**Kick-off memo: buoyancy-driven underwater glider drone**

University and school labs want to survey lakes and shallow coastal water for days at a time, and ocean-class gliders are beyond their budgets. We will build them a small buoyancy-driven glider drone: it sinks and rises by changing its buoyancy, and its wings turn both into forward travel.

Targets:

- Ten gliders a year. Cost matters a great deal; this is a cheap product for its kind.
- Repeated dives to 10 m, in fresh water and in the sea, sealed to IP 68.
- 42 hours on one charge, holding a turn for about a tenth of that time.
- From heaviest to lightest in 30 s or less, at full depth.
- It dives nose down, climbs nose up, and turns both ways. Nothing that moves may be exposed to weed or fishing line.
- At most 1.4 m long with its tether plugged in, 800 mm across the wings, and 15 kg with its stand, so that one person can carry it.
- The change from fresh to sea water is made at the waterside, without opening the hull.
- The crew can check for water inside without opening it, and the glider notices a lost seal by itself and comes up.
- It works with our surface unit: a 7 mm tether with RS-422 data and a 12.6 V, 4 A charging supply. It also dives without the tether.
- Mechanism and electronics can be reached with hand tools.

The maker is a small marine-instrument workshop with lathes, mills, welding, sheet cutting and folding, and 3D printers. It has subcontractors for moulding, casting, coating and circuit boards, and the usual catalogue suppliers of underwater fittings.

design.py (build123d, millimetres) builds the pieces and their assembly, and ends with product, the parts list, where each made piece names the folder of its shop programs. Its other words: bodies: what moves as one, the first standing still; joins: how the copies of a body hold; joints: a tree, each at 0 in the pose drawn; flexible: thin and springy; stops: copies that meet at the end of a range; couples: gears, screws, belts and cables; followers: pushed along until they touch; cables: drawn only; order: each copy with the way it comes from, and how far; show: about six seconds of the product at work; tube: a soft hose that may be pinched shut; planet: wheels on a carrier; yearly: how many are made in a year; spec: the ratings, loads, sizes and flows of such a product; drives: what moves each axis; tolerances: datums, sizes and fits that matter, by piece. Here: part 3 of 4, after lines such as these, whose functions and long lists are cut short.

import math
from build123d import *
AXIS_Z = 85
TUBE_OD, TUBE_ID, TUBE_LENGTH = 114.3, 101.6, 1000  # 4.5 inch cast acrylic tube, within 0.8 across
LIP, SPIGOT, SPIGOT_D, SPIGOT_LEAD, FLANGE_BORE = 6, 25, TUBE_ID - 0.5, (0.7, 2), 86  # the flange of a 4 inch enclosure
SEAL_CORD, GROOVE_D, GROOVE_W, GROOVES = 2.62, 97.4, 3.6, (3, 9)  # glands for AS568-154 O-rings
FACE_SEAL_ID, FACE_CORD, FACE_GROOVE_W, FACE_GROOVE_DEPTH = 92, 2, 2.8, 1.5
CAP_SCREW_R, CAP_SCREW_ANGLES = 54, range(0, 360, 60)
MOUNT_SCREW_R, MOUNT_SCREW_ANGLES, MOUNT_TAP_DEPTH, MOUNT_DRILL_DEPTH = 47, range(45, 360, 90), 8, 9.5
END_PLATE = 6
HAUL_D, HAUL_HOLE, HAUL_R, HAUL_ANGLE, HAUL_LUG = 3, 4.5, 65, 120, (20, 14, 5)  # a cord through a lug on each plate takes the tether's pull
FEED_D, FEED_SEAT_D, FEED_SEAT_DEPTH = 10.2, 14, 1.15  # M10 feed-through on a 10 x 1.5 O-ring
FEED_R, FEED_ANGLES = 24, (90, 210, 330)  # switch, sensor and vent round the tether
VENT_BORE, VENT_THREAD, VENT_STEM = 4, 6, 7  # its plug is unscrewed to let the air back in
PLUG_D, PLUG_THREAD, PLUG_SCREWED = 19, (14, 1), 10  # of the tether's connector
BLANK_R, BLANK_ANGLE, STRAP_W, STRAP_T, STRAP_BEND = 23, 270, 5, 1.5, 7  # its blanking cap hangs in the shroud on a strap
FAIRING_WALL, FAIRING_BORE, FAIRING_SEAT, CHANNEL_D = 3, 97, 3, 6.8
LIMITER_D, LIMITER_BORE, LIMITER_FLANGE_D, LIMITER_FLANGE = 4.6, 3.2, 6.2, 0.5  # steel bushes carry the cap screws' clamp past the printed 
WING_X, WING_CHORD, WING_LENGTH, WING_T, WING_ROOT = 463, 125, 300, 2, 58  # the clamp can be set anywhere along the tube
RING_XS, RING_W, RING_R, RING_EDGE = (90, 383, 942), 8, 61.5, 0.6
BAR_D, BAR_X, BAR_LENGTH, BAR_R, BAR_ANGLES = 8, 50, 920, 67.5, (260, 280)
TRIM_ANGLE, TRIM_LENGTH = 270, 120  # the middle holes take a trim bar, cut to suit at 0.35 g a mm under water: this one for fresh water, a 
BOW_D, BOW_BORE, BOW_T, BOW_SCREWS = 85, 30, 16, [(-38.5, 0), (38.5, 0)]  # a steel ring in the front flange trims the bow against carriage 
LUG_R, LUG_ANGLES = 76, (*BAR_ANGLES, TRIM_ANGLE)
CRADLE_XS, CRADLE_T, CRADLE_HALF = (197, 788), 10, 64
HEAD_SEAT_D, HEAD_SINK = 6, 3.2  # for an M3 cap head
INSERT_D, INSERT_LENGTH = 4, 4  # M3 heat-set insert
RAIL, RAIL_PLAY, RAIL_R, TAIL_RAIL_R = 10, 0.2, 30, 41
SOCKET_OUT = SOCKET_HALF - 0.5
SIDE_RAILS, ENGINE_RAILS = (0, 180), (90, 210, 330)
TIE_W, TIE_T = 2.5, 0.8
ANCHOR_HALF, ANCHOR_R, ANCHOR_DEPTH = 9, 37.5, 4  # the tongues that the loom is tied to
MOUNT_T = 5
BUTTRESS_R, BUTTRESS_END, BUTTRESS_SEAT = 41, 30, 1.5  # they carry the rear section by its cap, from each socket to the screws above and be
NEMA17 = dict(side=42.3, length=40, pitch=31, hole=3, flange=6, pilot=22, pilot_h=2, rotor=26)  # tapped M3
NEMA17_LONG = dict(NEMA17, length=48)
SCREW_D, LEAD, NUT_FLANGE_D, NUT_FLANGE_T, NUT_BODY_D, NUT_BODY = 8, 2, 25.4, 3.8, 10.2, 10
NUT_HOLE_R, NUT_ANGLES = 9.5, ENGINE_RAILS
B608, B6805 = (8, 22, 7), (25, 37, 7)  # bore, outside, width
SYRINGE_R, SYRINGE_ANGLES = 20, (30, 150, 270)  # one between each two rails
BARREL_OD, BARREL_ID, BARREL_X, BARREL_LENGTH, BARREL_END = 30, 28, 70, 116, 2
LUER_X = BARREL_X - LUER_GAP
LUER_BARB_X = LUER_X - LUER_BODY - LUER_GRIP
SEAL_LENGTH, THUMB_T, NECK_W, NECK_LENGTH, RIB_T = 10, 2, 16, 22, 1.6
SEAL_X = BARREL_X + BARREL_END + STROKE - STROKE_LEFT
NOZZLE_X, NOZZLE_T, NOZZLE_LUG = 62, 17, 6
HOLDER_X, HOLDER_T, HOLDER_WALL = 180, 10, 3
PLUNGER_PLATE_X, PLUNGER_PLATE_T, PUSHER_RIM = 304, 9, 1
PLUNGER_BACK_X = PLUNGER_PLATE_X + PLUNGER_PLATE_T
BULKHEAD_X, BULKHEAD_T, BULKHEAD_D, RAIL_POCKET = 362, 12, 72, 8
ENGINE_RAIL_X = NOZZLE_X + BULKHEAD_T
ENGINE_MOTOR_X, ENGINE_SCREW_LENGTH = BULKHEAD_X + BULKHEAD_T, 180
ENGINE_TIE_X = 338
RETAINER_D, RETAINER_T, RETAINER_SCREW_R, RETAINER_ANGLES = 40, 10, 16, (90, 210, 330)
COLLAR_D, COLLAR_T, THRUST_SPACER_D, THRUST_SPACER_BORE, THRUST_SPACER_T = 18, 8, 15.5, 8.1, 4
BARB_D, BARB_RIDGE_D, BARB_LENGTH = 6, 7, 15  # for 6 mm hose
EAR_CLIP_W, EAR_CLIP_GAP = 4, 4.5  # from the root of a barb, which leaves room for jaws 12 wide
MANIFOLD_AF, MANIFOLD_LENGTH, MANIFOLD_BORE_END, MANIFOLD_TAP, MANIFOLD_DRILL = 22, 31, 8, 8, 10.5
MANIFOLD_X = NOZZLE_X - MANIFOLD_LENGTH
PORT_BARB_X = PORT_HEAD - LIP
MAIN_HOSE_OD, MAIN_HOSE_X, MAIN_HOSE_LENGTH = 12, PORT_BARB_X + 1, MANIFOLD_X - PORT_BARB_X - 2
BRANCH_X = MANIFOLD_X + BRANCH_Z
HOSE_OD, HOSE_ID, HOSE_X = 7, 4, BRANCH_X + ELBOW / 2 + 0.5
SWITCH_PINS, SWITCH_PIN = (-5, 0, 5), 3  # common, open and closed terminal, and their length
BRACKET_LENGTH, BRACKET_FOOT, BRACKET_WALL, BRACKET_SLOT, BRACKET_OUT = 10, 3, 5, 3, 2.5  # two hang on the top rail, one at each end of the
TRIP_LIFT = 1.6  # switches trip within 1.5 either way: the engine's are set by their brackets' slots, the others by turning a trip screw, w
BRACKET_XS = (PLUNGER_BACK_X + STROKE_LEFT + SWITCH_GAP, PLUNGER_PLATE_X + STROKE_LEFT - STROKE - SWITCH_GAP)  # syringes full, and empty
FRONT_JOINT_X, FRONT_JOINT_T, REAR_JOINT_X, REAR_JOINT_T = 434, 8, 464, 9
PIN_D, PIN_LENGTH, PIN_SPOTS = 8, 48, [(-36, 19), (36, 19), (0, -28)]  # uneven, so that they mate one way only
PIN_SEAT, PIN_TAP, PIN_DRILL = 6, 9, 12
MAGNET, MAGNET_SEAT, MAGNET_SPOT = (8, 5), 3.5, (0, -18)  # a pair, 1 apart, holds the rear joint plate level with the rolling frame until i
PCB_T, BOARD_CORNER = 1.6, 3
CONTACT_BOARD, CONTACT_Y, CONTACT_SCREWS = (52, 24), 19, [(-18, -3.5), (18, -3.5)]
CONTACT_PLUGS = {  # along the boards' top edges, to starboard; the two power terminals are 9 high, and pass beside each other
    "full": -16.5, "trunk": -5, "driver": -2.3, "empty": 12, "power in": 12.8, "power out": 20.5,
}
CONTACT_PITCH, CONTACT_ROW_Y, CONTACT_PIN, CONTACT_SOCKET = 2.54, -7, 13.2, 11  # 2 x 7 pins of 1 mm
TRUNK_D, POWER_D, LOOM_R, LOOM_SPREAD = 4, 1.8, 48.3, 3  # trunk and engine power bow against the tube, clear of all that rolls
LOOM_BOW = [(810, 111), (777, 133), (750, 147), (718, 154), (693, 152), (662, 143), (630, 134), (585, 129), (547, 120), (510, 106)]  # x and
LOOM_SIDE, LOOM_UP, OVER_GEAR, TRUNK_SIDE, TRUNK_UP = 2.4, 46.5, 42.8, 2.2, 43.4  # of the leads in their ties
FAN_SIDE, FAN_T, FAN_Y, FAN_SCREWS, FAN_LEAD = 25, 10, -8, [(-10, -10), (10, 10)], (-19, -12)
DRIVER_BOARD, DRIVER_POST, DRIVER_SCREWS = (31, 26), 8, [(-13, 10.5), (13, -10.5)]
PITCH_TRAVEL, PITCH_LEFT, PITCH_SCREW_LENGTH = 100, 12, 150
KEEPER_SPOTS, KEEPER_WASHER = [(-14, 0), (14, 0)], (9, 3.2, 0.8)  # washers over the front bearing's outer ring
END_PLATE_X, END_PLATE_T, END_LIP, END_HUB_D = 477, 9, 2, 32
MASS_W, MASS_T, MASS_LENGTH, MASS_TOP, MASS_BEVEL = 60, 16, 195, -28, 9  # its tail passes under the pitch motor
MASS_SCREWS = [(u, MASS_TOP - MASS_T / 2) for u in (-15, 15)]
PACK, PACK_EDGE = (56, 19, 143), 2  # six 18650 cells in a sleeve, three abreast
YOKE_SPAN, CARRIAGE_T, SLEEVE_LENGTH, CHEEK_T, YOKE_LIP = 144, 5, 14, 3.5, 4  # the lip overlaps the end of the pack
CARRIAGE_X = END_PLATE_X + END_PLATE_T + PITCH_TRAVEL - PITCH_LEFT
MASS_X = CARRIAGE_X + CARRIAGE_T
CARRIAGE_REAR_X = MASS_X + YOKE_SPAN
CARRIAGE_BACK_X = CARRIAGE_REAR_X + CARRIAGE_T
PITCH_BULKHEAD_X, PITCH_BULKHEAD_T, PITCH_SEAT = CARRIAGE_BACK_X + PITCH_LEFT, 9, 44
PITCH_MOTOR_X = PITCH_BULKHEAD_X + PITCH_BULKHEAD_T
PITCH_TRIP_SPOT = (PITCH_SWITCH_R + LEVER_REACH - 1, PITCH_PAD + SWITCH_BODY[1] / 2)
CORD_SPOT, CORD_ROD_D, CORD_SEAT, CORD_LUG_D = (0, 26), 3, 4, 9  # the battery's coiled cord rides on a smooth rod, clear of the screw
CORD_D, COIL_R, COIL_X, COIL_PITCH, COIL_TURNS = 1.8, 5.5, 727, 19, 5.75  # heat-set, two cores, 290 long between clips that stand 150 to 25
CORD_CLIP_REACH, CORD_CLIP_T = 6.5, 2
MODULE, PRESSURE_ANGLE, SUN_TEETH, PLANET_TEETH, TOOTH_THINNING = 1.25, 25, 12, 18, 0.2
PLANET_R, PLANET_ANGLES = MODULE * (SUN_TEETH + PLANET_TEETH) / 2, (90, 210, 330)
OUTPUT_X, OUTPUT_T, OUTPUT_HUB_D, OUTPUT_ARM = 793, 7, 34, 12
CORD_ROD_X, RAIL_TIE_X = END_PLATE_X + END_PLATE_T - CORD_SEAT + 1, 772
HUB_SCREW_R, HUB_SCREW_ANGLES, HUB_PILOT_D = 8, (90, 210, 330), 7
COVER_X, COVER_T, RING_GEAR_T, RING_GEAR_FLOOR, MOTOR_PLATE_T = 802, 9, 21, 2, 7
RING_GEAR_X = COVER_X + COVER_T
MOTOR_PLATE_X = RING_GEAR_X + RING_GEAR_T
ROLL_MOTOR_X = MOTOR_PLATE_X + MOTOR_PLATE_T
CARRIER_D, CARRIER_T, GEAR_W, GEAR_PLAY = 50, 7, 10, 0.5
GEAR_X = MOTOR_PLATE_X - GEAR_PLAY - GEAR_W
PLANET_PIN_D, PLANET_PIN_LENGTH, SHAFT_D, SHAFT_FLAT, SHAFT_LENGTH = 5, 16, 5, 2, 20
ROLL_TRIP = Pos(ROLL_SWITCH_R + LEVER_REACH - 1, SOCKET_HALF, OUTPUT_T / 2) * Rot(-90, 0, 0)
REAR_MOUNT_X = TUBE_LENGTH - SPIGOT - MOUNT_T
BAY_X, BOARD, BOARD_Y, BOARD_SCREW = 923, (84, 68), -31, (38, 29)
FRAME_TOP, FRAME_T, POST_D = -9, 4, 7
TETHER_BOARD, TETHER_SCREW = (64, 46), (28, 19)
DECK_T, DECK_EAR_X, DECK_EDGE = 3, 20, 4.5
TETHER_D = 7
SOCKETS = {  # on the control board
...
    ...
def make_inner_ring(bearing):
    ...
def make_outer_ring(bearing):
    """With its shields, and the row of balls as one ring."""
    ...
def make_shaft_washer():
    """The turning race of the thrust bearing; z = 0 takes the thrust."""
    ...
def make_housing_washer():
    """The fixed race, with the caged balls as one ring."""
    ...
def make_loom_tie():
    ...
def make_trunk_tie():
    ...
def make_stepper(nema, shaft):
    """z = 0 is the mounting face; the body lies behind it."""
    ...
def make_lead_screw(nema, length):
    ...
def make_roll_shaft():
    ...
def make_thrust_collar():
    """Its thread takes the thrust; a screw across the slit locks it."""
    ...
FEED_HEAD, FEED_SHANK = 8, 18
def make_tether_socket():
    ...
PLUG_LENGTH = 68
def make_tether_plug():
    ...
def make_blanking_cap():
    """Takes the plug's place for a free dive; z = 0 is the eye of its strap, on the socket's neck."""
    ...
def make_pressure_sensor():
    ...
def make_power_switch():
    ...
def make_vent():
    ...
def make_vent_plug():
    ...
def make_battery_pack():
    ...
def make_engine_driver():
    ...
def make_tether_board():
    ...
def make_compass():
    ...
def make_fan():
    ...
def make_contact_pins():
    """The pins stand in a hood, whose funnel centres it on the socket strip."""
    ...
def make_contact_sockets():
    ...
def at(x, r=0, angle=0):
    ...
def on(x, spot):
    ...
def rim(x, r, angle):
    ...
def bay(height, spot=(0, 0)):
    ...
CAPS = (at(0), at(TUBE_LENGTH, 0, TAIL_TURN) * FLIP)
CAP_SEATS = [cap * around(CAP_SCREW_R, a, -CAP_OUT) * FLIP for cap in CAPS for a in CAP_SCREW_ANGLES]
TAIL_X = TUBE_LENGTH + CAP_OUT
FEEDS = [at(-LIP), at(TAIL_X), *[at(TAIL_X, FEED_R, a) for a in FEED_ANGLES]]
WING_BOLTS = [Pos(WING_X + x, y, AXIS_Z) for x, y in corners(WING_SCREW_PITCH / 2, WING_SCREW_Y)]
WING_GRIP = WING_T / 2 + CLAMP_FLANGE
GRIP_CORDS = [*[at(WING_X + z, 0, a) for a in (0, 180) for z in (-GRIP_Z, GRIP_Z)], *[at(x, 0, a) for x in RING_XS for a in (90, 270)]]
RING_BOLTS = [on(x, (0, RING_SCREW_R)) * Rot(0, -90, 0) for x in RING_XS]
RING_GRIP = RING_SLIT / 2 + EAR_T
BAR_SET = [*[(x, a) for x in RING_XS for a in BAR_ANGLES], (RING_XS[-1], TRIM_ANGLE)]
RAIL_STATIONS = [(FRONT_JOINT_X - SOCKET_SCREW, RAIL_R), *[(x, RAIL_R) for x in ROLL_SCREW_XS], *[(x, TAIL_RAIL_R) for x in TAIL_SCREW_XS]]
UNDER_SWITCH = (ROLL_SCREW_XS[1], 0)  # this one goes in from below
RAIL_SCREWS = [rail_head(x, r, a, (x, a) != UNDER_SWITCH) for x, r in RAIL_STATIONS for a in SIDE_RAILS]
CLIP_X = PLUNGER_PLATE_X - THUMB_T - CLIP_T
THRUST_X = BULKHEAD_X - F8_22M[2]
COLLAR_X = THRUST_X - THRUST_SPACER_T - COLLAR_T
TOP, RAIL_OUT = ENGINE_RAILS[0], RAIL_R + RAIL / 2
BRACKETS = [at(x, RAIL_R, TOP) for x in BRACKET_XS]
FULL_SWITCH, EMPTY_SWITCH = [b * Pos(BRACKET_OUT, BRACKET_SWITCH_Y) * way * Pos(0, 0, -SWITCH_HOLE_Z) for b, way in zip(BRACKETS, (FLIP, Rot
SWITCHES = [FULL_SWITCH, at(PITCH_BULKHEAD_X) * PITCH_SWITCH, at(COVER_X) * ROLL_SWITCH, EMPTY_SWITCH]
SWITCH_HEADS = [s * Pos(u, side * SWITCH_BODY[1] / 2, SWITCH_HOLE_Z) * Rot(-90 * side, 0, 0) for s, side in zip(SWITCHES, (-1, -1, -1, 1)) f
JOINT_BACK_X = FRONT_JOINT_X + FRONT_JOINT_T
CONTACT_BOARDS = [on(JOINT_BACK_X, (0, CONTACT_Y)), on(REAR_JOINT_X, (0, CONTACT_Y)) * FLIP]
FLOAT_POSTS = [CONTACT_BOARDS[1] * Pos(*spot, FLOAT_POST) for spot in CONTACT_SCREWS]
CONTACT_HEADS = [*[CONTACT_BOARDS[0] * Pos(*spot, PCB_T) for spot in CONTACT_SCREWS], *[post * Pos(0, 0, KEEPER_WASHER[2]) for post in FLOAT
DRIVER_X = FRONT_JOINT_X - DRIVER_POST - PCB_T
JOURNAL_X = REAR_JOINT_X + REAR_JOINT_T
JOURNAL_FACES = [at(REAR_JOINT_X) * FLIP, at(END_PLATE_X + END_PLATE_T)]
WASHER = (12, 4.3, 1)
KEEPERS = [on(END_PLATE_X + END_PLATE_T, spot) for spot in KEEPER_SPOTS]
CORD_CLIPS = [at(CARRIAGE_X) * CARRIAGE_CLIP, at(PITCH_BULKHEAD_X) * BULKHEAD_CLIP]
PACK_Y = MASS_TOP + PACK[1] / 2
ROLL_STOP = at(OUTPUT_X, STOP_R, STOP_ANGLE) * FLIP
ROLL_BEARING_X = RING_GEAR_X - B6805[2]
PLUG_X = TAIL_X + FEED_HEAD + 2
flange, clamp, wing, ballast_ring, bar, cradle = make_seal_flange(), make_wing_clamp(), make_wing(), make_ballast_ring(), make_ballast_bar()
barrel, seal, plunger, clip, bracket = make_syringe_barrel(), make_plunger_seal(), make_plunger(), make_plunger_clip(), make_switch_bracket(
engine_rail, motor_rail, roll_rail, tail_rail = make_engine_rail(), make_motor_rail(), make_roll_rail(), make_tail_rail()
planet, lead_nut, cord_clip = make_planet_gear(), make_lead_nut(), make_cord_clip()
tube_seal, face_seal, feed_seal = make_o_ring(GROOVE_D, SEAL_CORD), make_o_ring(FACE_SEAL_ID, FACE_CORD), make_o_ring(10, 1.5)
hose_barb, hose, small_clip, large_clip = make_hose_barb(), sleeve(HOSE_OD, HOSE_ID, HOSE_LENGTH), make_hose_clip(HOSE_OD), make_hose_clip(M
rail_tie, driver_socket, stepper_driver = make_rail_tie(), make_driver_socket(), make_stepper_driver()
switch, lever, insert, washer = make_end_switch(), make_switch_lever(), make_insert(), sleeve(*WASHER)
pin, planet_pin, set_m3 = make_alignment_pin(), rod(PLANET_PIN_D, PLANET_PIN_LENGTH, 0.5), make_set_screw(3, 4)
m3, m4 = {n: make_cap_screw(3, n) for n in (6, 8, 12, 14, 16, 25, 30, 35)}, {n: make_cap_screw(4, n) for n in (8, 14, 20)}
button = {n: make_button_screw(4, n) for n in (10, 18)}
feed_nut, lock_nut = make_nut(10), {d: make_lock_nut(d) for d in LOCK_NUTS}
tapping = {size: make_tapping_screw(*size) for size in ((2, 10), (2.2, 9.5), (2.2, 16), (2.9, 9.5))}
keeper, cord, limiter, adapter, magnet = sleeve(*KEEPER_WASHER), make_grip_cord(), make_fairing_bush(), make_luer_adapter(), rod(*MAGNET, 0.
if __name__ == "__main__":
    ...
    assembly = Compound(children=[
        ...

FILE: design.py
        *[seat * Pos(0, 0, FAIRING_SEAT + LIMITER_FLANGE) * m3[14] for seat in CAP_SEATS],  # Cap screw
        *[feed * Pos(0, 0, -FEED_SEAT_DEPTH / 2) * feed_seal for feed in FEEDS],  # Feed seal
        *[feed * Pos(0, 0, -END_PLATE) * FLIP * feed_nut for feed in FEEDS],  # Feed nut
        FEEDS[0] * make_water_port(),  # Water port-1
        FEEDS[1] * make_tether_socket(),  # Tether socket-1
        at(PLUG_X) * make_tether_plug(),  # Tether plug-1
        at(TAIL_X + FEED_HEAD, 0, BLANK_ANGLE) * make_blanking_cap(),  # Blanking cap-1
        FEEDS[2] * make_power_switch(),  # Power switch-1
        FEEDS[3] * make_pressure_sensor(),  # Pressure sensor-1
        FEEDS[4] * make_vent(),  # Vent-1
        FEEDS[4] * make_vent_plug(),  # Vent plug-1
        at(TUBE_LENGTH + LIP, COMPASS_R, COMPASS_ANGLE) * FLIP * make_compass(),  # Compass-1
        *[at(WING_X, 0, a) * clamp for a in (0, 180)],  # Wing clamp
        *[place * cord for place in GRIP_CORDS],  # Grip cord
        *[Pos(WING_X, 0, AXIS_Z) * Rot(0, 0, a) * Pos(0, WING_ROOT, -WING_T / 2) * wing for a in (0, 180)],  # Wing
        *[bolt * Pos(0, 0, WING_GRIP) * button[18] for bolt in WING_BOLTS],  # Wing screw
        *[bolt * Pos(0, 0, -WING_GRIP) * FLIP * lock_nut[4] for bolt in WING_BOLTS],  # Wing nut
        *[at(x) * ballast_ring for x in RING_XS],  # Ballast ring
        *[bolt * Pos(0, 0, RING_GRIP) * m3[16] for bolt in RING_BOLTS],  # Ring screw
        *[bolt * Pos(0, 0, -RING_GRIP) * FLIP * lock_nut[3] for bolt in RING_BOLTS],  # Ring nut
        *[at(BAR_X, BAR_R, a) * bar for a in BAR_ANGLES],  # Ballast bar

        at(RING_XS[-1] - TRIM_LENGTH / 2, BAR_R, TRIM_ANGLE) * make_trim_bar(),  # Trim bar-1
        *[rim(x, BAR_R + BAR_D / 2 + INSERT_LENGTH + 0.4, a) * insert for x in RING_XS for a in LUG_ANGLES],  # Bar insert
        *[rim(x, BAR_R + BAR_D / 2 + 4, a) * set_m3 for x, a in BAR_SET],  # Bar set screw
        on(CRADLE_XS[0], (0, -AXIS_Z)) * cradle,  # Cradle-1
        on(CRADLE_XS[1], (0, -AXIS_Z)) * FLIP * cradle,  # Cradle-2
        at(SPIGOT) * make_front_mount(),  # Front mount-1
        *[cap * around(MOUNT_SCREW_R, a, SPIGOT + MOUNT_T + seat) * m3[12] for cap, seat in zip(CAPS, (0, BUTTRESS_SEAT)) for a in MOUNT_SCREW_ANGLES],  # Mount screw
        at(SPIGOT) * FLIP * make_bow_weight(),  # Bow weight-1
        *[on(SPIGOT + MOUNT_T, spot) * m4[14] for spot in BOW_SCREWS],  # Bow screw
        at(NOZZLE_X) * make_nozzle_plate(),  # Nozzle plate-1
        *[on(NOZZLE_X, spot) * insert for spot in POST_SCREWS],  # Post insert
        *[on(NOZZLE_X + NOZZLE_LUG, spot) * m3[12] for spot in POST_SCREWS],  # Post screw
        at(HOLDER_X) * make_barrel_holder(),  # Barrel holder-1
        *[rim(HOLDER_SCREW_X, RAIL_R + SOCKET_OUT, a) * m3[12] for a in ENGINE_RAILS],  # Holder screw
        *[at(BARREL_X, SYRINGE_R, a) * barrel for a in SYRINGE_ANGLES],  # Syringe barrel
        *[at(LUER_X, SYRINGE_R, a) * FLIP * adapter for a in SYRINGE_ANGLES],  # Luer adapter
        *[at(SEAL_X, SYRINGE_R, a) * seal for a in SYRINGE_ANGLES],  # Plunger seal
        *[at(SEAL_X + SEAL_LENGTH, SYRINGE_R, a) * plunger for a in SYRINGE_ANGLES],  # Plunger
        at(MANIFOLD_X) * make_manifold(),  # Manifold-1
        at(BARREL_X) * m4[14],  # Manifold screw-1
        *[rim(BRANCH_X, MANIFOLD_AF / 2, a) * hose_barb for a in SYRINGE_ANGLES],  # Hose barb
        *[at(HOSE_X, SYRINGE_R, a) * hose for a in SYRINGE_ANGLES],  # Branch hose
        *[at(x, SYRINGE_R, a) * small_clip for a in SYRINGE_ANGLES for x in (HOSE_X + 0.2, LUER_BARB_X - 5)],  # Branch clip
        at(MAIN_HOSE_X) * sleeve(MAIN_HOSE_OD, BARB_D, MAIN_HOSE_LENGTH),  # Main hose-1
        *[at(x, 0, 270) * large_clip for x in (PORT_BARB_X + EAR_CLIP_GAP, MANIFOLD_X - EAR_CLIP_GAP - EAR_CLIP_W)],  # Main clip
        at(PLUNGER_PLATE_X) * make_plunger_plate(),  # Plunger plate-1
        *[at(CLIP_X, 0, a) * clip for a in NUT_ANGLES],  # Plunger clip
        *[at(x) * lead_nut for x in (PLUNGER_BACK_X, CARRIAGE_BACK_X)],  # Lead nut
        *[on(PLUNGER_BACK_X + NUT_FLANGE_T, spot) * m3[25] for spot in NUT_SCREWS],  # Engine nut screw
        *[on(CARRIAGE_BACK_X + NUT_FLANGE_T, spot) * m3[14] for spot in NUT_SCREWS],  # Pitch nut screw
        *[at(x, NUT_HOLE_R, a) * Rot(0, 180, 30) * lock_nut[3] for x in (CLIP_X, CARRIAGE_REAR_X) for a in NUT_ANGLES],  # Flange nut
        *[at(ENGINE_RAIL_X, RAIL_R, a) * Rot(0, 0, 90) * engine_rail for a in ENGINE_RAILS],  # Engine rail
        *[on(x, spot) * way * m4[20] for x, way in ((NOZZLE_X, FLIP), (ENGINE_MOTOR_X, Pos())) for spot in ENGINE_RAIL_SPOTS],  # Engine rail screw
        *[rim(BRACKET_XS[0], RAIL_OUT + BRACKET_FOOT * (a == TOP), a) * m3[16] for a in ENGINE_RAILS],  # Engine stop screw
        at(BULKHEAD_X) * make_engine_bulkhead(),  # Engine bulkhead-1
        at(ENGINE_MOTOR_X) * make_stepper(NEMA17_LONG, SCREW_D),  # Engine motor-1
        at(ENGINE_MOTOR_X) * make_lead_screw(NEMA17_LONG, ENGINE_SCREW_LENGTH),  # Engine screw-1
        *[on(BULKHEAD_X + HEAD_SINK, spot) * FLIP * m3[12] for spot in MOTOR_SPOTS],  # Engine motor screw
        at(THRUST_X) * make_housing_washer(),  # Thrust bearing seat-1
        at(THRUST_X) * make_shaft_washer(),  # Thrust bearing race-1
        at(END_PLATE_X + END_LIP) * make_outer_ring(B608),  # Bearing 608 outer-1
        at(END_PLATE_X + END_LIP) * make_inner_ring(B608),  # Bearing 608 inner-1
        at(BULKHEAD_X - RETAINER_T) * make_bearing_retainer(),  # Bearing retainer-1
        *[at(BULKHEAD_X, RETAINER_SCREW_R, a) * FLIP * insert for a in RETAINER_ANGLES],  # Retainer insert
        *[at(BULKHEAD_X - RETAINER_T, RETAINER_SCREW_R, a) * FLIP * m3[16] for a in RETAINER_ANGLES],  # Retainer screw
        at(COLLAR_X) * make_thrust_collar(),  # Thrust collar-1
        at(COLLAR_X + COLLAR_T) * make_thrust_spacer(),  # Thrust spacer-1
        *[place * bracket for place in BRACKETS],  # Switch bracket
        rim(BRACKET_XS[1], RAIL_OUT + BRACKET_FOOT, TOP) * m3[12],  # Bracket screw-1
        *[place * switch for place in SWITCHES],  # End switch
        *[place * lever for place in SWITCHES],  # Switch lever
        *[place * tapping[2, 10] for place in SWITCH_HEADS],  # Switch screw
        *[at(MOTOR_RAIL_X, RAIL_R, a) * motor_rail for a in SIDE_RAILS],  # Motor rail
        *[at(BULKHEAD_X, RAIL_R, a) * FLIP * m4[14] for a in SIDE_RAILS],  # Motor rail screw
        *[at(END_PLATE_X, RAIL_R, a) * roll_rail for a in SIDE_RAILS],  # Roll rail
        *[at(ROLL_MOTOR_X, TAIL_RAIL_R, a) * tail_rail for a in SIDE_RAILS],  # Tail rail
        *[place * m3[12] for place in RAIL_SCREWS],  # Rail screw
        at(FRONT_JOINT_X) * make_front_joint_plate(),  # Front joint plate-1
        on(DRIVER_X, (0, FAN_Y)) * make_engine_driver(),  # Engine driver-1
        *[on(DRIVER_X, spot) * FLIP * tapping[2.2, 9.5] for spot in shifted(DRIVER_SCREWS, FAN_Y)],  # Driver screw
        on(JOINT_BACK_X, (0, FAN_Y)) * make_fan(),  # Fan-1
        *[on(JOINT_BACK_X + FAN_T, spot) * tapping[2.2, 16] for spot in shifted(FAN_SCREWS, FAN_Y)],  # Fan screw
        CONTACT_BOARDS[0] * make_socket_board(),  # Socket board-1
        CONTACT_BOARDS[0] * Pos(0, CONTACT_ROW_Y, PCB_T) * make_contact_sockets(),  # Contact sockets-1
        CONTACT_BOARDS[1] * make_pin_board(),  # Pin board-1
        CONTACT_BOARDS[1] * Pos(0, CONTACT_ROW_Y, PCB_T) * make_contact_pins(),  # Contact pins-1
        *[post * keeper for post in FLOAT_POSTS],  # Float washer
        *[place * tapping[2.9, 9.5] for place in CONTACT_HEADS],  # Contact screw
        at(REAR_JOINT_X) * make_rear_joint_plate(),  # Rear joint plate-1
        *[on(REAR_JOINT_X + PIN_SEAT - PIN_LENGTH, spot) * pin for spot in PIN_SPOTS],  # Alignment pin
        *[on(JOURNAL_X, spot) * button[10] for spot in PIN_SPOTS],  # Pin screw
        at(JOURNAL_X) * make_roll_journal(),  # Roll journal-1
        *[face * washer for face in JOURNAL_FACES],  # Journal washer
        *[face * Pos(0, 0, WASHER[2]) * m4[8] for face in JOURNAL_FACES],  # Journal screw
        at(END_PLATE_X) * make_roll_end_plate(),  # Roll end plate-1
        *[on(x, MAGNET_SPOT) * magnet for x in (JOURNAL_X - MAGNET_SEAT, END_PLATE_X + MAGNET_SEAT - MAGNET[1])],  # Detent magnet
        *[place * keeper for place in KEEPERS],  # Keeper washer
        *[place * Pos(0, 0, KEEPER_WASHER[2]) * tapping[2.9, 9.5] for place in KEEPERS],  # Keeper screw
        at(CARRIAGE_X) * make_carriage_plate(),  # Carriage plate-1
        at(CARRIAGE_BACK_X) * FLIP * make_nut_plate(),  # Nut plate-1
        at(MASS_X) * make_pitch_mass(),  # Pitch mass-1
        *[on(CARRIAGE_X, spot) * FLIP * m4[14] for spot in MASS_SCREWS],  # Mass screw
        *[at(MASS_X) * Pos(u, v + YOKE_LIP, z) * Rot(-90, 0, 0) * m3[12] for u, v, z in YOKE_TAPS],  # Yoke screw
        on(MASS_X + (YOKE_SPAN - PACK[2]) / 2, (0, PACK_Y)) * make_battery_pack(),  # Battery pack-1
        *[place * cord_clip for place in CORD_CLIPS],  # Cord clip
        *[place * Pos(0, 0, CORD_CLIP_T) * tapping[2.9, 9.5] for place in CORD_CLIPS],  # Cord clip screw
        on(CORD_ROD_X, CORD_SPOT) * make_cord_rod(),  # Cord rod-1
        *[on(x - TIE_W / 2, spot) * rail_tie for x, spot in ((ENGINE_TIE_X, (0, RAIL_R)), (RAIL_TIE_X, (RAIL_R, 0)))],  # Rail tie
        at(JOURNAL_X - ANCHOR_DEPTH + 0.5) * make_trunk_tie(),  # Trunk tie-1
        *[place * Pos(0, 0, TRIP_LIFT) * tapping[2.9, 9.5] for place in (on(CARRIAGE_BACK_X, PITCH_TRIP_SPOT), at(OUTPUT_X) * ROLL_TRIP)],  # Trip screw
        at(PITCH_BULKHEAD_X) * make_pitch_bulkhead(),  # Pitch bulkhead-1
        at(PITCH_MOTOR_X) * make_stepper(NEMA17, SCREW_D),  # Pitch motor-1
        at(PITCH_MOTOR_X) * make_lead_screw(NEMA17, PITCH_SCREW_LENGTH),  # Pitch screw-1
        *[on(PITCH_BULKHEAD_X, spot) * FLIP * m3[12] for spot in MOTOR_SPOTS],  # Pitch motor screw
        at(OUTPUT_X) * make_roll_output_plate(),  # Roll output plate-1
        ROLL_STOP * insert,  # Stop insert-1
        ROLL_STOP * m3[14],  # Stop screw-1
        at(HUB_X) * make_planet_carrier(),  # Planet carrier-1
        at(HUB_X) * make_hub_spacer(),  # Hub spacer-1
        *[at(HUB_X, HUB_SCREW_R, a) * FLIP * insert for a in HUB_SCREW_ANGLES],  # Hub insert
        *[at(OUTPUT_X, HUB_SCREW_R, a) * FLIP * m3[12] for a in HUB_SCREW_ANGLES],  # Hub screw
        at(ROLL_BEARING_X) * make_outer_ring(B6805),  # Bearing 6805 outer-1
        at(ROLL_BEARING_X) * make_inner_ring(B6805),  # Bearing 6805 inner-1
        at(COVER_X) * make_gear_cover(),  # Gear cover-1
        at(RING_GEAR_X) * make_ring_gear(),  # Ring gear-1
        *[at(GEAR_X, PLANET_R, a) * Rot(0, 0, 180 / PLANET_TEETH) * planet for a in PLANET_ANGLES],  # Planet gear
        *[at(GEAR_X + GEAR_W - GEAR_PLAY - PLANET_PIN_LENGTH, PLANET_R, a) * planet_pin for a in PLANET_ANGLES],  # Planet pin
        at(GEAR_X) * make_sun_gear(),  # Sun gear-1
        at(MOTOR_PLATE_X) * make_roll_motor_plate(),  # Roll motor plate-1
        at(ROLL_MOTOR_X - ANCHOR_DEPTH + 0.5) * make_loom_tie(),  # Loom tie-1
        *[on(RING_GEAR_X, spot) * insert for spot in GEAR_SCREWS],  # Gear insert
        *[on(ROLL_MOTOR_X, spot) * m3[35] for spot in GEAR_SCREWS],  # Gear screw
        at(ROLL_MOTOR_X) * make_stepper(NEMA17, SHAFT_D),  # Roll motor-1
        at(ROLL_MOTOR_X) * make_roll_shaft(),  # Roll shaft-1
        *[on(MOTOR_PLATE_X + HEAD_SINK, spot) * FLIP * m3[8] for spot in MOTOR_SPOTS],  # Roll motor screw
        at(REAR_MOUNT_X) * make_rear_mount(),  # Rear mount-1
        bay(RAIL / 2) * make_autopilot_deck(),  # Autopilot deck-1
        *[bay(RAIL / 2 + DECK_T, spot) * m3[12] for spot in corners(DECK_EAR_X, TAIL_RAIL_R)],  # Deck screw
        *[bay(FRAME_TOP, spot) * FLIP * insert for spot in corners(*BOARD_SCREW)],  # Deck insert
        bay(FRAME_TOP) * make_board_frame(),  # Board frame-1
        *[bay(FRAME_TOP, spot) * insert for spot in corners(*TETHER_SCREW)],  # Frame insert
        bay(FRAME_TOP) * make_tether_board(),  # Tether board-1
        *[bay(FRAME_TOP + PCB_T, spot) * m3[6] for spot in corners(*TETHER_SCREW)],  # Tether board screw
        bay(BOARD_Y) * make_control_board(),  # Control board-1
        *[bay(BOARD_Y + PCB_T, (u, v + row)) * driver_socket for u, v in STICKS for row in STICK_ROWS],  # Driver socket
        *[bay(BOARD_Y + PCB_T + STICK_SOCKET, spot) * stepper_driver for spot in STICKS],  # Stepper driver
        *[bay(BOARD_Y, spot) * FLIP * m3[30] for spot in corners(*BOARD_SCREW)],  # Control board screw
    ])


AFT, FORE, UP, DOWN, PORT, STARBOARD = [1, 0, 0], [-1, 0, 0], [0, 0, 1], [0, 0, -1], [0, -1, 0], [0, 1, 0]
BLUE, BLACK = "#1c33c9 plastic", "#141416 plastic"


def copies(name, first, last=None):
    return [f"{name}-{k}" for k in range(first, (last or first) + 1)]


def one(*names):
    return [f"{name}-1" for name in names]


def outward(angle):
    return [0, *polar(1, [angle])[0]]


def put(names, way=UP, travel=30):
    return {"put": names, "from": way, "travel": travel}


def radially(name, first, angles, travel=15):
    return [put(copies(name, first + k), outward(a), travel) for k, a in enumerate(angles)]


def rail_screws(station):
    """The pair at one of RAIL_STATIONS."""
    x, _ = RAIL_STATIONS[station]
    return [put(copies("Rail screw", 2 * station + k), DOWN if (x, a) == UNDER_SWITCH else UP, 15) for k, a in enumerate(SIDE_RAILS, 1)]


def in_place(names, how):
    return [{"put": [name], "in_place": how} for name in names]


def group(name, *steps):
    return {"group": name, "steps": [s for step in steps for s in (step if isinstance(step, list) else [step])]}


def made(name, material, finish):
    return {name: {"folder": name.lower().replace(" ", "_"), "material": material, "finish": finish}}


def thread(male, d, pitch, start, end):
    return {"male": male, "d": d, "pitch": pitch, "from": list(start), "to": list(end)}


def stepper(name, nema, grams):
    taps = [thread(False, 3, 0.5, (u, v, 0), (u, v, nema["flange"])) for u, v in MOTOR_SPOTS]
    return {"bought": name, "finish": "#2b2c2f paint", "material": "steel", "grams": grams, "threads": taps}


def rotor(name, grams, screw=0):
    return {"bought": name, "finish": "stainless steel", "material": "stainless steel 304", "grams": grams, "threads": [thread(True, SCREW_D, LEAD, (0, 0, -3), (0, 0, -screw))] if screw else []}


def fitting(name, finish, grams, *more):
    return {"bought": name, "finish": finish, "material": "aluminium 6061-T6", "grams": grams, "threads": [thread(True, 10, 1.5, (0, 0, 0), (0, 0, -FEED_SHANK)), *more]}


def point(x, y=0, up=0):
    return [x, y, AXIS_Z + up]


def socket(name, out=0, height=8):
    """The top of a plug on the control board, or with out the mouth of a side entry."""
    u, v = SOCKETS[name]
    return (BAY_X + u, v + out, BOARD_Y + PCB_T + height)


def terminal(name):
    return socket(name, 4, 3.4)


def rear_socket(name):
    """The mouth of a side entry at the control board's rear edge, which lies open until the cap goes on."""
    return (BAY_X + BOARD[0] / 2, SOCKETS[name][1], BOARD_Y + PCB_T + 2.5)


def over_gear(y, up=OVER_GEAR):
    """Forward through the loom tie, and over the rim of the roll gear."""
    return [(x, y, up) for x in (ROLL_MOTOR_X, MOTOR_PLATE_X, COVER_X)]


def along_hull(side):
    """Forward from the loom tie to the trunk tie, in a loose bow against the tube; side is -1 for the lower of two leads."""
    bow = [(x, *polar(LOOM_R, [angle - side * LOOM_SPREAD])[0]) for x, angle in LOOM_BOW]
    return [(ROLL_MOTOR_X, side * LOOM_SIDE, LOOM_UP), (MOTOR_PLATE_X + 3, side * LOOM_SIDE - 0.5, LOOM_UP), *bow, (JOURNAL_X, side * TRUNK_SIDE, TRUNK_UP)]


def lead(d, colours, *runs, row=None):
    """Wires side by side, one for each colour, that start along the row of a plug's pins. A run is a body and its points: x, y and the height over the hull axis."""
    bodies, spots = zip(*[(body, Vector(point(*p))) for body, *points in runs for p in points])
    chords = [b - a for a, b in zip(spots, spots[1:])]
    ways = [(a * (b.length / a.length) + b * (a.length / b.length)).normalized() for a, b in zip(chords, chords[1:])]
    first, last = [c.normalized() * (2 * c.normalized().dot(way)) - way for c, way in ((chords[0], ways[0]), (chords[-1], ways[-1]))]
    ways, sides = [first, *ways, last], [Vector(row) if row else Plane((0, 0, 0), z_dir=first).x_dir]
    for way in ways:
        sides.append((sides[-1] - way * way.dot(sides[-1])).normalized())
    count = len(colours)
    cores = polar(d / 2 / math.sin(math.pi / count), range(0, 360, 360 // count)) if count > 1 else CENTRE
    return [
        {"d": d, "finish": f"{colour} rubber", "through": [[body, list(p + side * u + way.cross(side) * v), list(way)] for body, p, way, side in zip(bodies, spots, ways, sides[1:])]}
        for colour, (u, v) in zip(colours, cores)
    ]


def switch_lead(switch, row, *runs):
    """A pair that parts at an end switch, for its common and its open terminal."""
    face, (*before, last) = Plane(switch), runs
    pins = [face.from_local_coords((u, 0, -SWITCH_PIN)) for u in SWITCH_PINS[:2]]
    wires = lead(1, CONTACT, *before, (*last, tuple((pins[0] + pins[1]) / 2 - Vector(0, 0, AXIS_Z))), row=row)
    for wire, pin in zip(sorted(wires, key=lambda w: face.x_dir.dot(Vector(w["through"][-2][1]))), pins):
        wire["through"][-1][1] = list(pin)
    return wires


PRINTED = {
    "PLA": [
        "Nose cone", "Tail shroud", "Wing clamp", "Ballast ring", "Cradle", "Front mount", "Nozzle plate", "Barrel holder", "Plunger plate", "Plunger clip",
        "Bearing retainer", "Switch bracket", "Rear joint plate", "Roll end plate", "Carriage plate", "Nut plate", "Roll output plate", "Planet carrier", "Gear cover",
        "Planet gear", "Rear mount", "Autopilot deck", "Board frame",
    ],
    "PETG": ["Engine bulkhead", "Front joint plate", "Pitch bulkhead", "Ring gear", "Sun gear", "Roll motor plate"],  # near motors and driver
}
STANDARD = {
    "ISO4762 M3x6": ["Tether board screw"], "ISO4762 M3x8": ["Roll motor screw"],
    "ISO4762 M3x12": ["Mount screw", "Post screw", "Holder screw", "Bracket screw", "Engine motor screw", "Rail screw", "Yoke screw", "Pitch motor screw", "Hub screw", "Deck screw"],
    "ISO4762 M3x14": ["Cap screw", "Pitch nut screw", "Stop screw"], "ISO4762 M3x16": ["Ring screw", "Retainer screw", "Engine stop screw"],
    "ISO4762 M3x25": ["Engine nut screw"], "ISO4762 M3x30": ["Control board screw"], "ISO4762 M3x35": ["Gear screw"],
    "ISO4762 M4x8": ["Journal screw"], "ISO4762 M4x14": ["Manifold screw", "Bow screw", "Motor rail screw", "Mass screw"], "ISO4762 M4x20": ["Engine rail screw"],
    "ISO7380 M4x10": ["Pin screw"], "ISO7380 M4x18": ["Wing screw"], "ISO4026 M3x4": ["Bar set screw"],
    "ISO10511 M3": ["Ring nut", "Flange nut"], "ISO10511 M4": ["Wing nut"], "ISO4035 M10": ["Feed nut"],
    "TAPPING 2x10": ["Switch screw"], "TAPPING 2.2x9.5": ["Driver screw"], "TAPPING 2.2x16": ["Fan screw"],
    "TAPPING 2.9x9.5": ["Contact screw", "Keeper screw", "Cord clip screw", "Trip screw"],
    f"ISO2338 {PLANET_PIN_D}x{PLANET_PIN_LENGTH}": ["Planet pin"],
    "BEARING 608": ["Bearing 608 outer", "Bearing 608 inner"], "BEARING 6805": ["Bearing 6805 outer", "Bearing 6805 inner"],
}
# Set screws, plain nuts and screws in metal are set with a locking compound that plastics bear. M3 screws that bear on prints are tightened to 0.2 N m.
INSERTS = ["Bar insert", "Post insert", "Retainer insert", "Hub insert", "Stop insert", "Gear insert", "Deck insert", "Frame insert"]
O_RINGS = {"Tube seal": f"{GROOVE_D}x{SEAL_CORD}", "Face seal": f"{FACE_SEAL_ID}x{FACE_CORD}", "Feed seal": "10x1.5"}  # the tube seal is an AS568-154, 94.9 inside, named as stretched
SYRINGE = "syringe 60 mL, Luer lock"
ENGINE_MOTOR = "NEMA 17 stepper motor 0.59 N m 2 A with Tr8x2 x 180 lead screw"
PITCH_MOTOR = "NEMA 17 stepper motor 0.4 N m 1 A with Tr8x2 x 150 lead screw"
ROLL_MOTOR = "NEMA 17 stepper motor 0.4 N m 1 A"
THRUST_BEARING = "stainless thrust ball bearing SF8-22M, 8 x 22 x 7"
SWITCH = "lever microswitch D2F-L 30 V 0.5 A"
LEVERS = [("engine switch", "hull", "Plunger plate-1"), ("pitch switch", "roll frame", "Trip screw-1"), ("roll switch", "hull", "Trip screw-2"), ("empty switch", "hull", "Plunger plate-1")]

ON_AXIS = {"axis": AFT}
RED, ORANGE, WHITE, DARK, YELLOW, VIOLET = "#c8281e", "#e0762a", "#e8e6e0", "#1a1a1c", "#e3cf2a", "#5a3fb0"
POWER, COILS, SIGNALS, CONTACT = [RED, DARK], [RED, ORANGE, VIOLET, WHITE], [RED, WHITE, ORANGE, DARK], [WHITE, WHITE]
FEED_X = TAIL_X - FEED_SHANK
SWITCH_FEED, SENSOR_FEED, _ = [(FEED_X, *spot) for spot in polar(FEED_R, FEED_ANGLES)]
COMPASS_PINS = (TUBE_LENGTH + LIP - PCB_T - 2.5, *polar(COMPASS_R + 5.5, [COMPASS_ANGLE])[0])

CONTACT_TOP = CONTACT_Y + CONTACT_BOARD[1] / 2
ENGINE_PLUG, PITCH_PLUG, ROLL_PLUG = [(x + nema["length"] - 5.5, 0, nema["side"] / 2 + 4) for x, nema in ((ENGINE_MOTOR_X, NEMA17_LONG), (PITCH_MOTOR_X, NEMA17), (ROLL_MOTOR_X, NEMA17))]
COIL = [(COIL_X - COIL_PITCH * k / 8, CORD_SPOT[0] + u, CORD_SPOT[1] + v) for k, (u, v) in enumerate(polar(COIL_R, range(0, -1 - round(360 * COIL_TURNS), -45)))]
IN_CARRIAGE_CLIP, IN_BULKHEAD_CLIP = [[tuple((clip * Pos(-CORD_CLIP_REACH, v, CORD_D + CORD_CLIP_T / 2)).position - Vector(0, 0, AXIS_Z)) for v in (-3.5, 3.5)] for clip in CORD_CLIPS]

# Supply: a pack of six cells, 3S2P, 11.1 V and 6.8 Ah, through its own protection (7.5 A fuse, thermistor, balancing), the battery cord, a 5 A fuse and the power switch, which cuts all drives.
# 11.1 V, 4 A peak: through the load switch Q3, the engine driver (engine power lead, contacts), which feeds the engine motor 2 A (motor lead) and the fan 0.03 A (fan lead);
#   through the load switch Q7, the plug-in drivers A1, pitch motor 1 A (pitch motor lead), and A2, roll motor 1 A (roll motor lead). Both switches are off between moves; a bank is held at 0.34 A, with A1 disabled.
# 5 V, 0.5 A, from the control board's regulator: microcontroller, motion sensor, pressure sensor and compass with the hull's barometer (I2C leads, shifted to 3.3 V), SPI to the engine driver (trunk).
# Inputs, by the contacts and the ten-core trunk: the engine driver's load voltage, and the switches for full and for empty syringes, which share a line through two resistances; each line goes to an analogue pin.
#   After a stall the engine blows on, at half speed, until the switch for empty syringes trips. Pitch and roll switches have their own leads. The serial sockets for a satellite modem and an autopilot are spare.
# The tether brings RS-422, and 12.6 V at up to 4 A from a charging supply at the surface, which feeds the tether board 0.1 A (tether power lead) and, through the ideal diode Q6 and a 6 A fuse, the pack.
#   So no pole of the socket is live without the tether, and the blanking cap seals it.
CABLES = [
    # Tether, and from its socket to the tether board and the charging terminal; only the first 0.4 m of the tether is drawn
    *lead(TETHER_D, [YELLOW], ("hull", (PLUG_X + PLUG_LENGTH, 0, 0), (1107, -4, 20), (1120, -16, 60), (1139, -32, 89), (1168, -53, 98), (1202, -74, 79), (1230, -94, 40), (1247, -126, -18), (1252, -168, -80))),
    *lead(1, SIGNALS, ("hull", (FEED_X, 0, 2), (984, -2, 6), (972, -12, 20), (957, -20, 31), (941, -12, 39), (932, 8, 35), (928, 24, 17), (926.5, 28, 1), (925, 21.5, -4.4))),
    *lead(1.6, POWER, ("hull", (FEED_X, 0, -2), (984.5, 4.5, -5.5), (975.5, 22, -14), (967.5, 32.5, -16.5), (961, 34.5, -17.5), (951, 36.5, -20), (942, 37, -23.5), (936.5, 34.5, -25), terminal("charge"))),
    # Haul cord, from its knot before the front plate through both lugs to its hitch on the tether, 0.4 m from the plug; knot and hitch are left out
    *lead(HAUL_D, [ORANGE], (
        "hull", *[(x, *polar(HAUL_R, [HAUL_ANGLE])[0]) for x in (*range(-15, 1000, 50), 1015, 1035)],
        (1060, -43, 47), (1110, -76, 16), (1175, -120, -29), (1246.5, -168, -80),
    )),
    # Power switch, pressure sensor, compass, and power and data of the tether board
    *lead(1.6, [RED, RED], ("hull", SWITCH_FEED, (985, 6, 19), (978, 22, 0), (970, 32, -11), (961, 35.5, -13), (950, 38, -14.5), (938, 42, -18), (922, 42, -22), (911, 39.5, -25.5), terminal("power switch"))),
    *lead(0.9, SIGNALS, ("hull", SENSOR_FEED, (987, -22.5, -10), (982, -28, 2), (982, -24, 17), (986, -13, 16), (988, -11, 0), (986, -14, -17), (977, -17.5, -26), rear_socket("pressure"))),  # slack, to be plugged in with the cap 60 off
    *lead(0.9, SIGNALS, ("hull", COMPASS_PINS, (996, 4, -34), (992, 18, -31), (990, 31, -19), (987, 33, -8), (984, 24, -8), (982, 14, -21), (974, 7, -26.5), rear_socket("compass"))),  # likewise
    *lead(1.3, POWER, ("hull", terminal("tether power"), (925, 36.5, -21.5), (935, 35, -11.5), (942.5, 26, -5), (944, 13, -4.4)), row=AFT),
    *lead(0.9, SIGNALS, ("hull", socket("tether data"), (943, -30.5, -13), (942, -28, -7), (940, -21.5, -5))),
    # Roll motor and roll switch; these leads and the next two rise through the deck's port slot
    *lead(1.2, COILS, ("hull", socket("roll motor"), (929, -29, -6), (927, -28, 8), (921, -23, 24), (905, -12, 34), (886, -3, 36), (876, 0, 32), ROLL_PLUG)),
    *switch_lead(SWITCHES[2], AFT, ("hull", socket("roll switch"), (918, -29, -6), (915, -28, 8), (905, -27, 24), (884, -22, 35), (858, -12, 41), *over_gear(-6.8, 42), (789.5, -8.5, 43.5), (786.5, -6.5, 37))),
    # Pitch motor and pitch switch, each with a loop for the roll; the switch's lead is tied to the starboard rail
    *lead(
        1.2, COILS,
        ("hull", socket("pitch motor"), (900, -29, -6), (898, -28, 8), (890, -24, 22), (874, -15, 33), (855, -7, 40), *over_gear(-3.8)),
        ("roll frame", (783, -6.5, 41), (767.5, -19.5, 34), (756.5, -16, 30), (759, -5, 31.5), (772, -1.5, 34.5), (780, -0.5, 30.5), PITCH_PLUG),
    ),
    *switch_lead(
        SWITCHES[1], AFT,
        ("hull", socket("pitch switch"), (909.5, -29, -6), (907, -28, 8), (898, -22, 23), (880, -10, 34), (858, -2, 40), *over_gear(-0.8)),
        ("roll frame", (785.5, 0, 41.5), (773, 3, 37), (768, 9.5, 30), (771.5, 16.5, 26), (780, 23, 22.5), (783, 26, 15), (778, 27, 8), (RAIL_TIE_X, 27, 6.5), (762.5, 26.5, 9.5)),
    ),
    # Battery cord: over the gear, with slack for the roll, to its clip on the pitch bulkhead; coiled along its rod; through its clip on the carriage to the pack
    *lead(
        CORD_D, [RED, WHITE],
        ("hull", terminal("battery"), (909, 36.5, -22), (901, 41.5, -17), (889, 43, -13), (875, 40, -12), (860, 32.5, -8.5), (852.5, 27.5, 7), (853.5, 21, 27), (849, 7.5, 40), *over_gear(3.5)),
        ("roll frame", (792.5, 10.5, 39), (787.5, 22, 33.5), (770.5, 27.5, 27.5), (765, 22.5, 29.5), (756.5, 9.5, 34.5), *IN_BULKHEAD_CLIP, (728, 5.5, 27.5), *COIL),
        ("carriage", (615, 7, 29.5), (601.5, 26.5, 15.5), *IN_CARRIAGE_CLIP, (573, 26, 17), (566, 18, 18), (570.5, 8, 16), (583.5, 9, 7.5), (590, 13.5, -0.5), (596, 13, MASS_TOP + PACK[1])),
        row=AFT,
    ),
    # Trunk and engine power, over the roll motor and along the tube to the pin board
    *lead(TRUNK_D, [WHITE], (
        "hull", (BAY_X - BOARD[0] / 2, 0, -27), (873.5, 4, -29), (863, 13.5, -28), (860, 25, -19), (868, 30.5, -1), (877.5, 25, 16), (880, 15, 31), (872.5, 5, 42), (856, -1, 46.5),
        *along_hull(-1), (468.5, -2.5, 42.5), (456.5, CONTACT_PLUGS["trunk"], CONTACT_TOP),
    )),
    *lead(POWER_D, [WHITE, ORANGE], (
        "hull", terminal("engine power"), (891, 37, -25), (885, 40.5, -22), (876, 34, -9), (877.5, 30.5, 8), (884, 26, 23), (884, 17, 36), (873, 9, 44), (856, 4, 46.5),
        *along_hull(1), (467.5, 2, 42.5), (458.5, 8, 36), (459.5, CONTACT_PLUGS["power in"], CONTACT_TOP),
    ), row=AFT),
    # Socket board to the driver and the engine's two switches, over the rims and along the top rail; driver to motor and fan
    *lead(1.6, POWER, ("hull", (447, CONTACT_PLUGS["power out"], CONTACT_TOP), (445.5, 21, 36), (438, 21, 40.5), (428.5, 19, 35), (430, 13.5, 18), (429.5, 11.5, 3)), row=STARBOARD),
    *lead(2.5, [WHITE], ("hull", (446, CONTACT_PLUGS["driver"], CONTACT_TOP), (446.5, -3.5, 39.5), (440.5, -5.5, 45), (431, -6.5, 43.5), (425, -5.5, 30), (427.5, -3, 15.5), (428.5, -1, 4.5))),
    *switch_lead(FULL_SWITCH, STARBOARD, (
        "hull", (446, CONTACT_PLUGS["full"], CONTACT_TOP), (444.5, -17, 35.5), (439, -17, 42), (410, -12, 38), (374, -5.5, 39.5), (349, -2.5, 40), (ENGINE_TIE_X, -3.7, 37.8),
        (331.5, -1, 38.5), (329, 7.5, 36.5),
    )),
    *switch_lead(EMPTY_SWITCH, STARBOARD, (
        "hull", (446, CONTACT_PLUGS["empty"], CONTACT_TOP), (444.5, 12.5, 37), (439, 12.5, 43), (410, 8, 39.5), (374, 0, 39), (352, -1, 39), (ENGINE_TIE_X, -1.5, 36.2),
        (327.5, -6, 37), (316, -7.5, 36.5), (295, -3, 36.5), (254.5, 0, 36.5), (220, 4, 38.5), (206, 4, 45), (195, 6.5, 44.5), (194.5, 10.5, 38.5),
    )),
    *lead(1.4, COILS, ("hull", ENGINE_PLUG, (419, 3, 28), (423, 8.5, 29), (426.5, 17.5, 14), (427, 19.5, -4.5), (428, 18.5, -23), (429, 9.5, -26), (429.5, 3, -20))),
    *lead(1, POWER, ("hull", (447, -FAN_SIDE / 2, -12), (445, -17.5, -12), (438, *FAN_LEAD), (431.5, -18, -13), (429, -14, -16))),
]

product = {
    "name": "Open-source underwater glider",
    "yearly": 10,
    "pieces": {
        **{name: piece for material, names in PRINTED.items() for n in names for name, piece in made(n, material, BLUE).items()},
        **made("Hull tube", "acrylic", "clear"),
        **made("Front plate", "aluminium 6061-T6", "black anodised"),
        **made("Rear plate", "aluminium 6061-T6", "black anodised"),
        **made("Wing", "stainless steel 316", "stainless steel"),
        **made("Ballast bar", "stainless steel 316", "stainless steel"),
        **made("Trim bar", "stainless steel 316", "stainless steel"),
        **made("Water port", "stainless steel 316", "stainless steel"),
        **made("Fairing bush", "stainless steel 316", "stainless steel"),
        **made("Manifold", "brass C360", "nickel"),
        **made("Thrust spacer", "stainless steel 303", "stainless steel"),
        **made("Roll journal", "stainless steel 303", "stainless steel"),
        **made("Alignment pin", "stainless steel 303", "stainless steel"),
        **made("Cord rod", "stainless steel 303", "stainless steel"),
        **made("Hub spacer", "aluminium 6061-T6", "aluminium"),
        **made("Engine rail", "aluminium 6063-T6", "aluminium"),
        **made("Motor rail", "aluminium 6063-T6", "aluminium"),
        **made("Roll rail", "aluminium 6063-T6", "aluminium"),
        **made("Tail rail", "aluminium 6063-T6", "aluminium"),
        **made("Pitch mass", "mild steel S235", "zinc steel"),
        **made("Bow weight", "mild steel S235", "zinc steel"),
        **made("Control board", "FR4", "#3b1d55 plastic"),
        **made("Socket board", "FR4", "#3b1d55 plastic"),
        **made("Pin board", "FR4", "#3b1d55 plastic"),
        **{name: {"bought": part, "finish": "stainless steel"} for part, names in STANDARD.items() for name in names},
        **{name: {"bought": f"INSERT M3x{INSERT_LENGTH}"} for name in INSERTS},
        "Detent magnet": {"bought": f"MAGNET {MAGNET[0]}x{MAGNET[1]}"},
        **{name: {"bought": f"ORING {size}", "material": "rubber NBR"} for name, size in O_RINGS.items()},
        "Seal flange": {
            "bought": "O-ring flange of a 4 inch watertight enclosure, 100 m", "finish": "black anodised", "material": "aluminium 6061-T6", "grams": 205,
            "threads": [
                *[thread(False, 3, 0.5, (u, v, -LIP), (u, v, 0)) for u, v in polar(CAP_SCREW_R, CAP_SCREW_ANGLES)],
                *[thread(False, 3, 0.5, (u, v, SPIGOT), (u, v, SPIGOT - MOUNT_TAP_DEPTH)) for u, v in polar(MOUNT_SCREW_R, MOUNT_SCREW_ANGLES)],
            ],
        },
        "Tether socket": fitting("dry-mate bulkhead connector, 6 poles, 100 m", BLACK, 30, thread(True, *PLUG_THREAD, (0, 0, FEED_HEAD + 2), (0, 0, FEED_HEAD + 12))),
        "Tether plug": {"bought": "dry-mate cable plug with locking sleeve, 6 poles, 100 m", "finish": BLACK, "material": "PA6", "grams": 25, "threads": [thread(False, *PLUG_THREAD, (0, 0, 0), (0, 0, 10))]},
        "Blanking cap": {"bought": "screw-on sealing cap on a strap, for the dry-mate bulkhead connector, 100 m", "finish": "black rubber", "material": "TPU", "grams": 3},
        "Power switch": fitting("sealed hull power switch M10, 26 V 5 A", "#b02020 paint", 16),
        "Pressure sensor": fitting("pressure and temperature sensor M10, 30 bar, I2C", "#b02020 paint", 12),
        "Vent": fitting("vent bolt M10, bored through, for a screw-in plug", "black anodised", 8, thread(False, VENT_THREAD, 1, (0, 0, FEED_HEAD), (0, 0, FEED_HEAD - VENT_STEM - 2))),
        "Vent plug": {
            "bought": "vent plug M6 on an O-ring, with a vacuum port whose check valve opens outward at 0.06 bar; two turns out, it lets air in", "finish": "black anodised",
            "material": "aluminium 6061-T6", "grams": 6, "threads": [thread(True, VENT_THREAD, 1, (0, 0, FEED_HEAD), (0, 0, FEED_HEAD - VENT_STEM))],
        },
        "Compass": {"bought": "compass and barometer module GY-652, I2C, 5 V 1 mA", "finish": "#1b5c96 plastic", "material": "FR4", "grams": 1},
        "Syringe barrel": {"bought": SYRINGE, "finish": "clear", "material": "PP", "grams": 14},
        "Luer adapter": {"bought": "female Luer lock to barb for 4 mm hose", "finish": "white plastic", "material": "PP", "grams": 0.5},
        "Plunger": {"bought": SYRINGE, "finish": "white plastic", "material": "PP", "grams": 12},
        "Plunger seal": {"bought": SYRINGE, "finish": "white rubber", "material": "silicone", "grams": 4},
        "Hose barb": {"bought": "swivel elbow barb M5 for 4 mm hose, nickel-plated, with sealing washer", "finish": "nickel", "material": "brass C360", "grams": 4, "threads": [thread(True, 5, 0.8, (0, 0, 0), (0, 0, -3.5))]},
        "Branch hose": {"bought": "silicone hose 4 x 7", "finish": "white rubber", "material": "silicone", "grams": 1, "tube": HOSE_OD},
        "Main hose": {"bought": "braided silicone hose 6 x 12", "finish": "white rubber", "material": "silicone", "grams": 2, "tube": MAIN_HOSE_OD},
        "Branch clip": {"bought": "ear hose clip 7", "finish": "stainless steel", "material": "stainless steel 304", "grams": 0.5, "flexible": True},
        "Main clip": {"bought": "ear hose clip 12", "finish": "stainless steel", "material": "stainless steel 304", "grams": 1, "flexible": True},
        "Lead nut": {"bought": "flanged lead screw nut Tr8x2", "finish": "brass", "material": "brass C360", "grams": 12, "threads": [thread(False, SCREW_D, LEAD, (0, 0, -NUT_BODY), (0, 0, NUT_FLANGE_T + 1.5))]},
        "Thrust collar": {"bought": "threaded clamp collar Tr8x2, 18 x 8", "finish": "stainless steel", "material": "stainless steel 303", "grams": 12, "threads": [thread(False, SCREW_D, LEAD, (0, 0, 0), (0, 0, COLLAR_T))]},
        "Thrust bearing seat": {"bought": THRUST_BEARING, "finish": "stainless steel", "material": "stainless steel 420", "grams": 7},
        "Thrust bearing race": {"bought": THRUST_BEARING, "finish": "stainless steel", "material": "stainless steel 420", "grams": 5},
        "Journal washer": {"bought": "large washer ISO 7093 M4", "finish": "stainless steel", "material": "stainless steel 304"},
        **{name: {"bought": "large washer ISO 7093 M3", "finish": "stainless steel", "material": "stainless steel 304"} for name in ("Keeper washer", "Float washer")},
        "Grip cord": {"bought": "rubber cord 3 mm, 50 Shore A", "finish": "black rubber", "material": "rubber EPDM", "grams": 1.5},
        **{name: {"bought": "cable tie 2.5 x 100", "finish": "white plastic", "material": "PA6", "grams": 0.2, "flexible": True} for name in ("Loom tie", "Rail tie", "Trunk tie")},
        "Cord clip": {"bought": "nylon P-clip for 3.5 mm cable", "finish": "white plastic", "material": "PA6", "grams": 0.3},
        "Engine motor": stepper(ENGINE_MOTOR, NEMA17_LONG, 280),
        "Engine screw": rotor(ENGINE_MOTOR, 175, ENGINE_SCREW_LENGTH),
        "Pitch motor": stepper(PITCH_MOTOR, NEMA17, 205),
        "Pitch screw": rotor(PITCH_MOTOR, 132, PITCH_SCREW_LENGTH),
        "Roll motor": stepper(ROLL_MOTOR, NEMA17, 210),
        "Roll shaft": rotor(ROLL_MOTOR, 70),
        "End switch": {"bought": SWITCH, "finish": BLACK, "material": "PBT-GF30", "grams": 0.6},
        "Switch lever": {"bought": SWITCH, "finish": "stainless steel", "material": "stainless spring steel 301", "grams": 0.1},
        "Engine driver": {"bought": "stepper driver module AMIS-30543, SPI, 30 V 3 A", "finish": "green plastic", "material": "FR4", "grams": 8},
        "Stepper driver": {"bought": "plug-in stepper driver module SilentStepStick TMC2100, 46 V 1.2 A, with heat sink 9 x 9 x 5", "finish": "#1b5c96 plastic", "material": "FR4", "grams": 3},
        "Driver socket": {"bought": "low socket strip 1 x 8 for 0.64 square pins, 5 high, 3 A", "finish": BLACK, "material": "PBT-GF30", "grams": 0.5},
        "Fan": {"bought": "fan 25 x 10, 12 V 0.4 W", "finish": BLACK, "material": "PBT-GF30", "grams": 7},
        "Contact sockets": {"bought": "socket strip 2 x 7 for 1 mm pins, 10 A", "finish": BLACK, "material": "PBT-GF30", "grams": 2},
        "Contact pins": {"bought": "blind-mate pin header 2 x 7 in a funnelled hood, pins 1 mm x 13.2, 10 A", "finish": BLACK, "material": "PBT-GF30", "grams": 3},
        "Battery pack": {"bought": "lithium-ion battery pack 3S2P of 18650 cells, 11.1 V 6.8 Ah, with protection board, thermistor and 7.5 A fuse", "finish": "#85888c plastic", "material": "PVC", "grams": 300},
        "Tether board": {"bought": "Fathom-S RS-422 tether interface board, 12 V 0.1 A", "finish": "#1b5c96 plastic", "material": "FR4", "grams": 25},
    },
    "bodies": {
        "hull": one("Hull tube"),
        "plungers": [*one("Plunger plate", "Lead nut"), *[c for name in ("Plunger", "Plunger seal", "Plunger clip", "Engine nut screw", "Flange nut") for c in copies(name, 1, 3)]],
        "engine rotor": one("Engine screw", "Thrust collar", "Thrust spacer", "Thrust bearing race"),
        "roll frame": [
            *one("Roll output plate", "Planet carrier", "Hub spacer", "Bearing 6805 inner", "Bearing 608 outer", "Pitch bulkhead", "Pitch motor", "Roll end plate", "Cord rod"),
            *one("Stop insert", "Stop screw"), *copies("Keeper washer", 1, 2), *copies("Keeper screw", 1, 2), *copies("Pitch motor screw", 1, 4), *copies("Switch screw", 3, 4),
            *copies("Hub insert", 1, 3), *copies("Hub screw", 1, 3), *copies("Planet pin", 1, 3), *copies("Roll rail", 1, 2), *copies("Rail screw", 3, 8),
            "End switch-2", "Rail tie-2", "Detent magnet-2", "Trip screw-2", "Cord clip-2", "Cord clip screw-2",
        ],
        "carriage": [
            *one("Carriage plate", "Nut plate", "Pitch mass", "Battery pack", "Cord clip", "Cord clip screw", "Trip screw"),
            *copies("Mass screw", 1, 2), *copies("Yoke screw", 1, 2), *copies("Pitch nut screw", 1, 3), *copies("Flange nut", 4, 6), "Lead nut-2",
        ],
        "pitch rotor": one("Pitch screw"),
        "roll rotor": one("Roll shaft", "Sun gear"),
        **{f"planet {k}": copies("Planet gear", k) for k in (1, 2, 3)},
        **{name: copies("Switch lever", k) for k, (name, _, _) in enumerate(LEVERS, 1)},
    },
    "joins": [
        *[["Hull tube-1", c, "rests"] for c in copies("Cradle", 1, 2)],
        *[[c, "Hull tube-1", "clamp"] for c in copies("Grip cord", 1, len(GRIP_CORDS))],
        # The cords are glued in spots, to keep them in their grooves while clamp and rings are fitted
        *[[f"Grip cord-{2 * k + n}", band, "glue"] for k, band in enumerate(copies("Wing clamp", 1, 2) + copies("Ballast ring", 1, 3)) for n in (1, 2)],
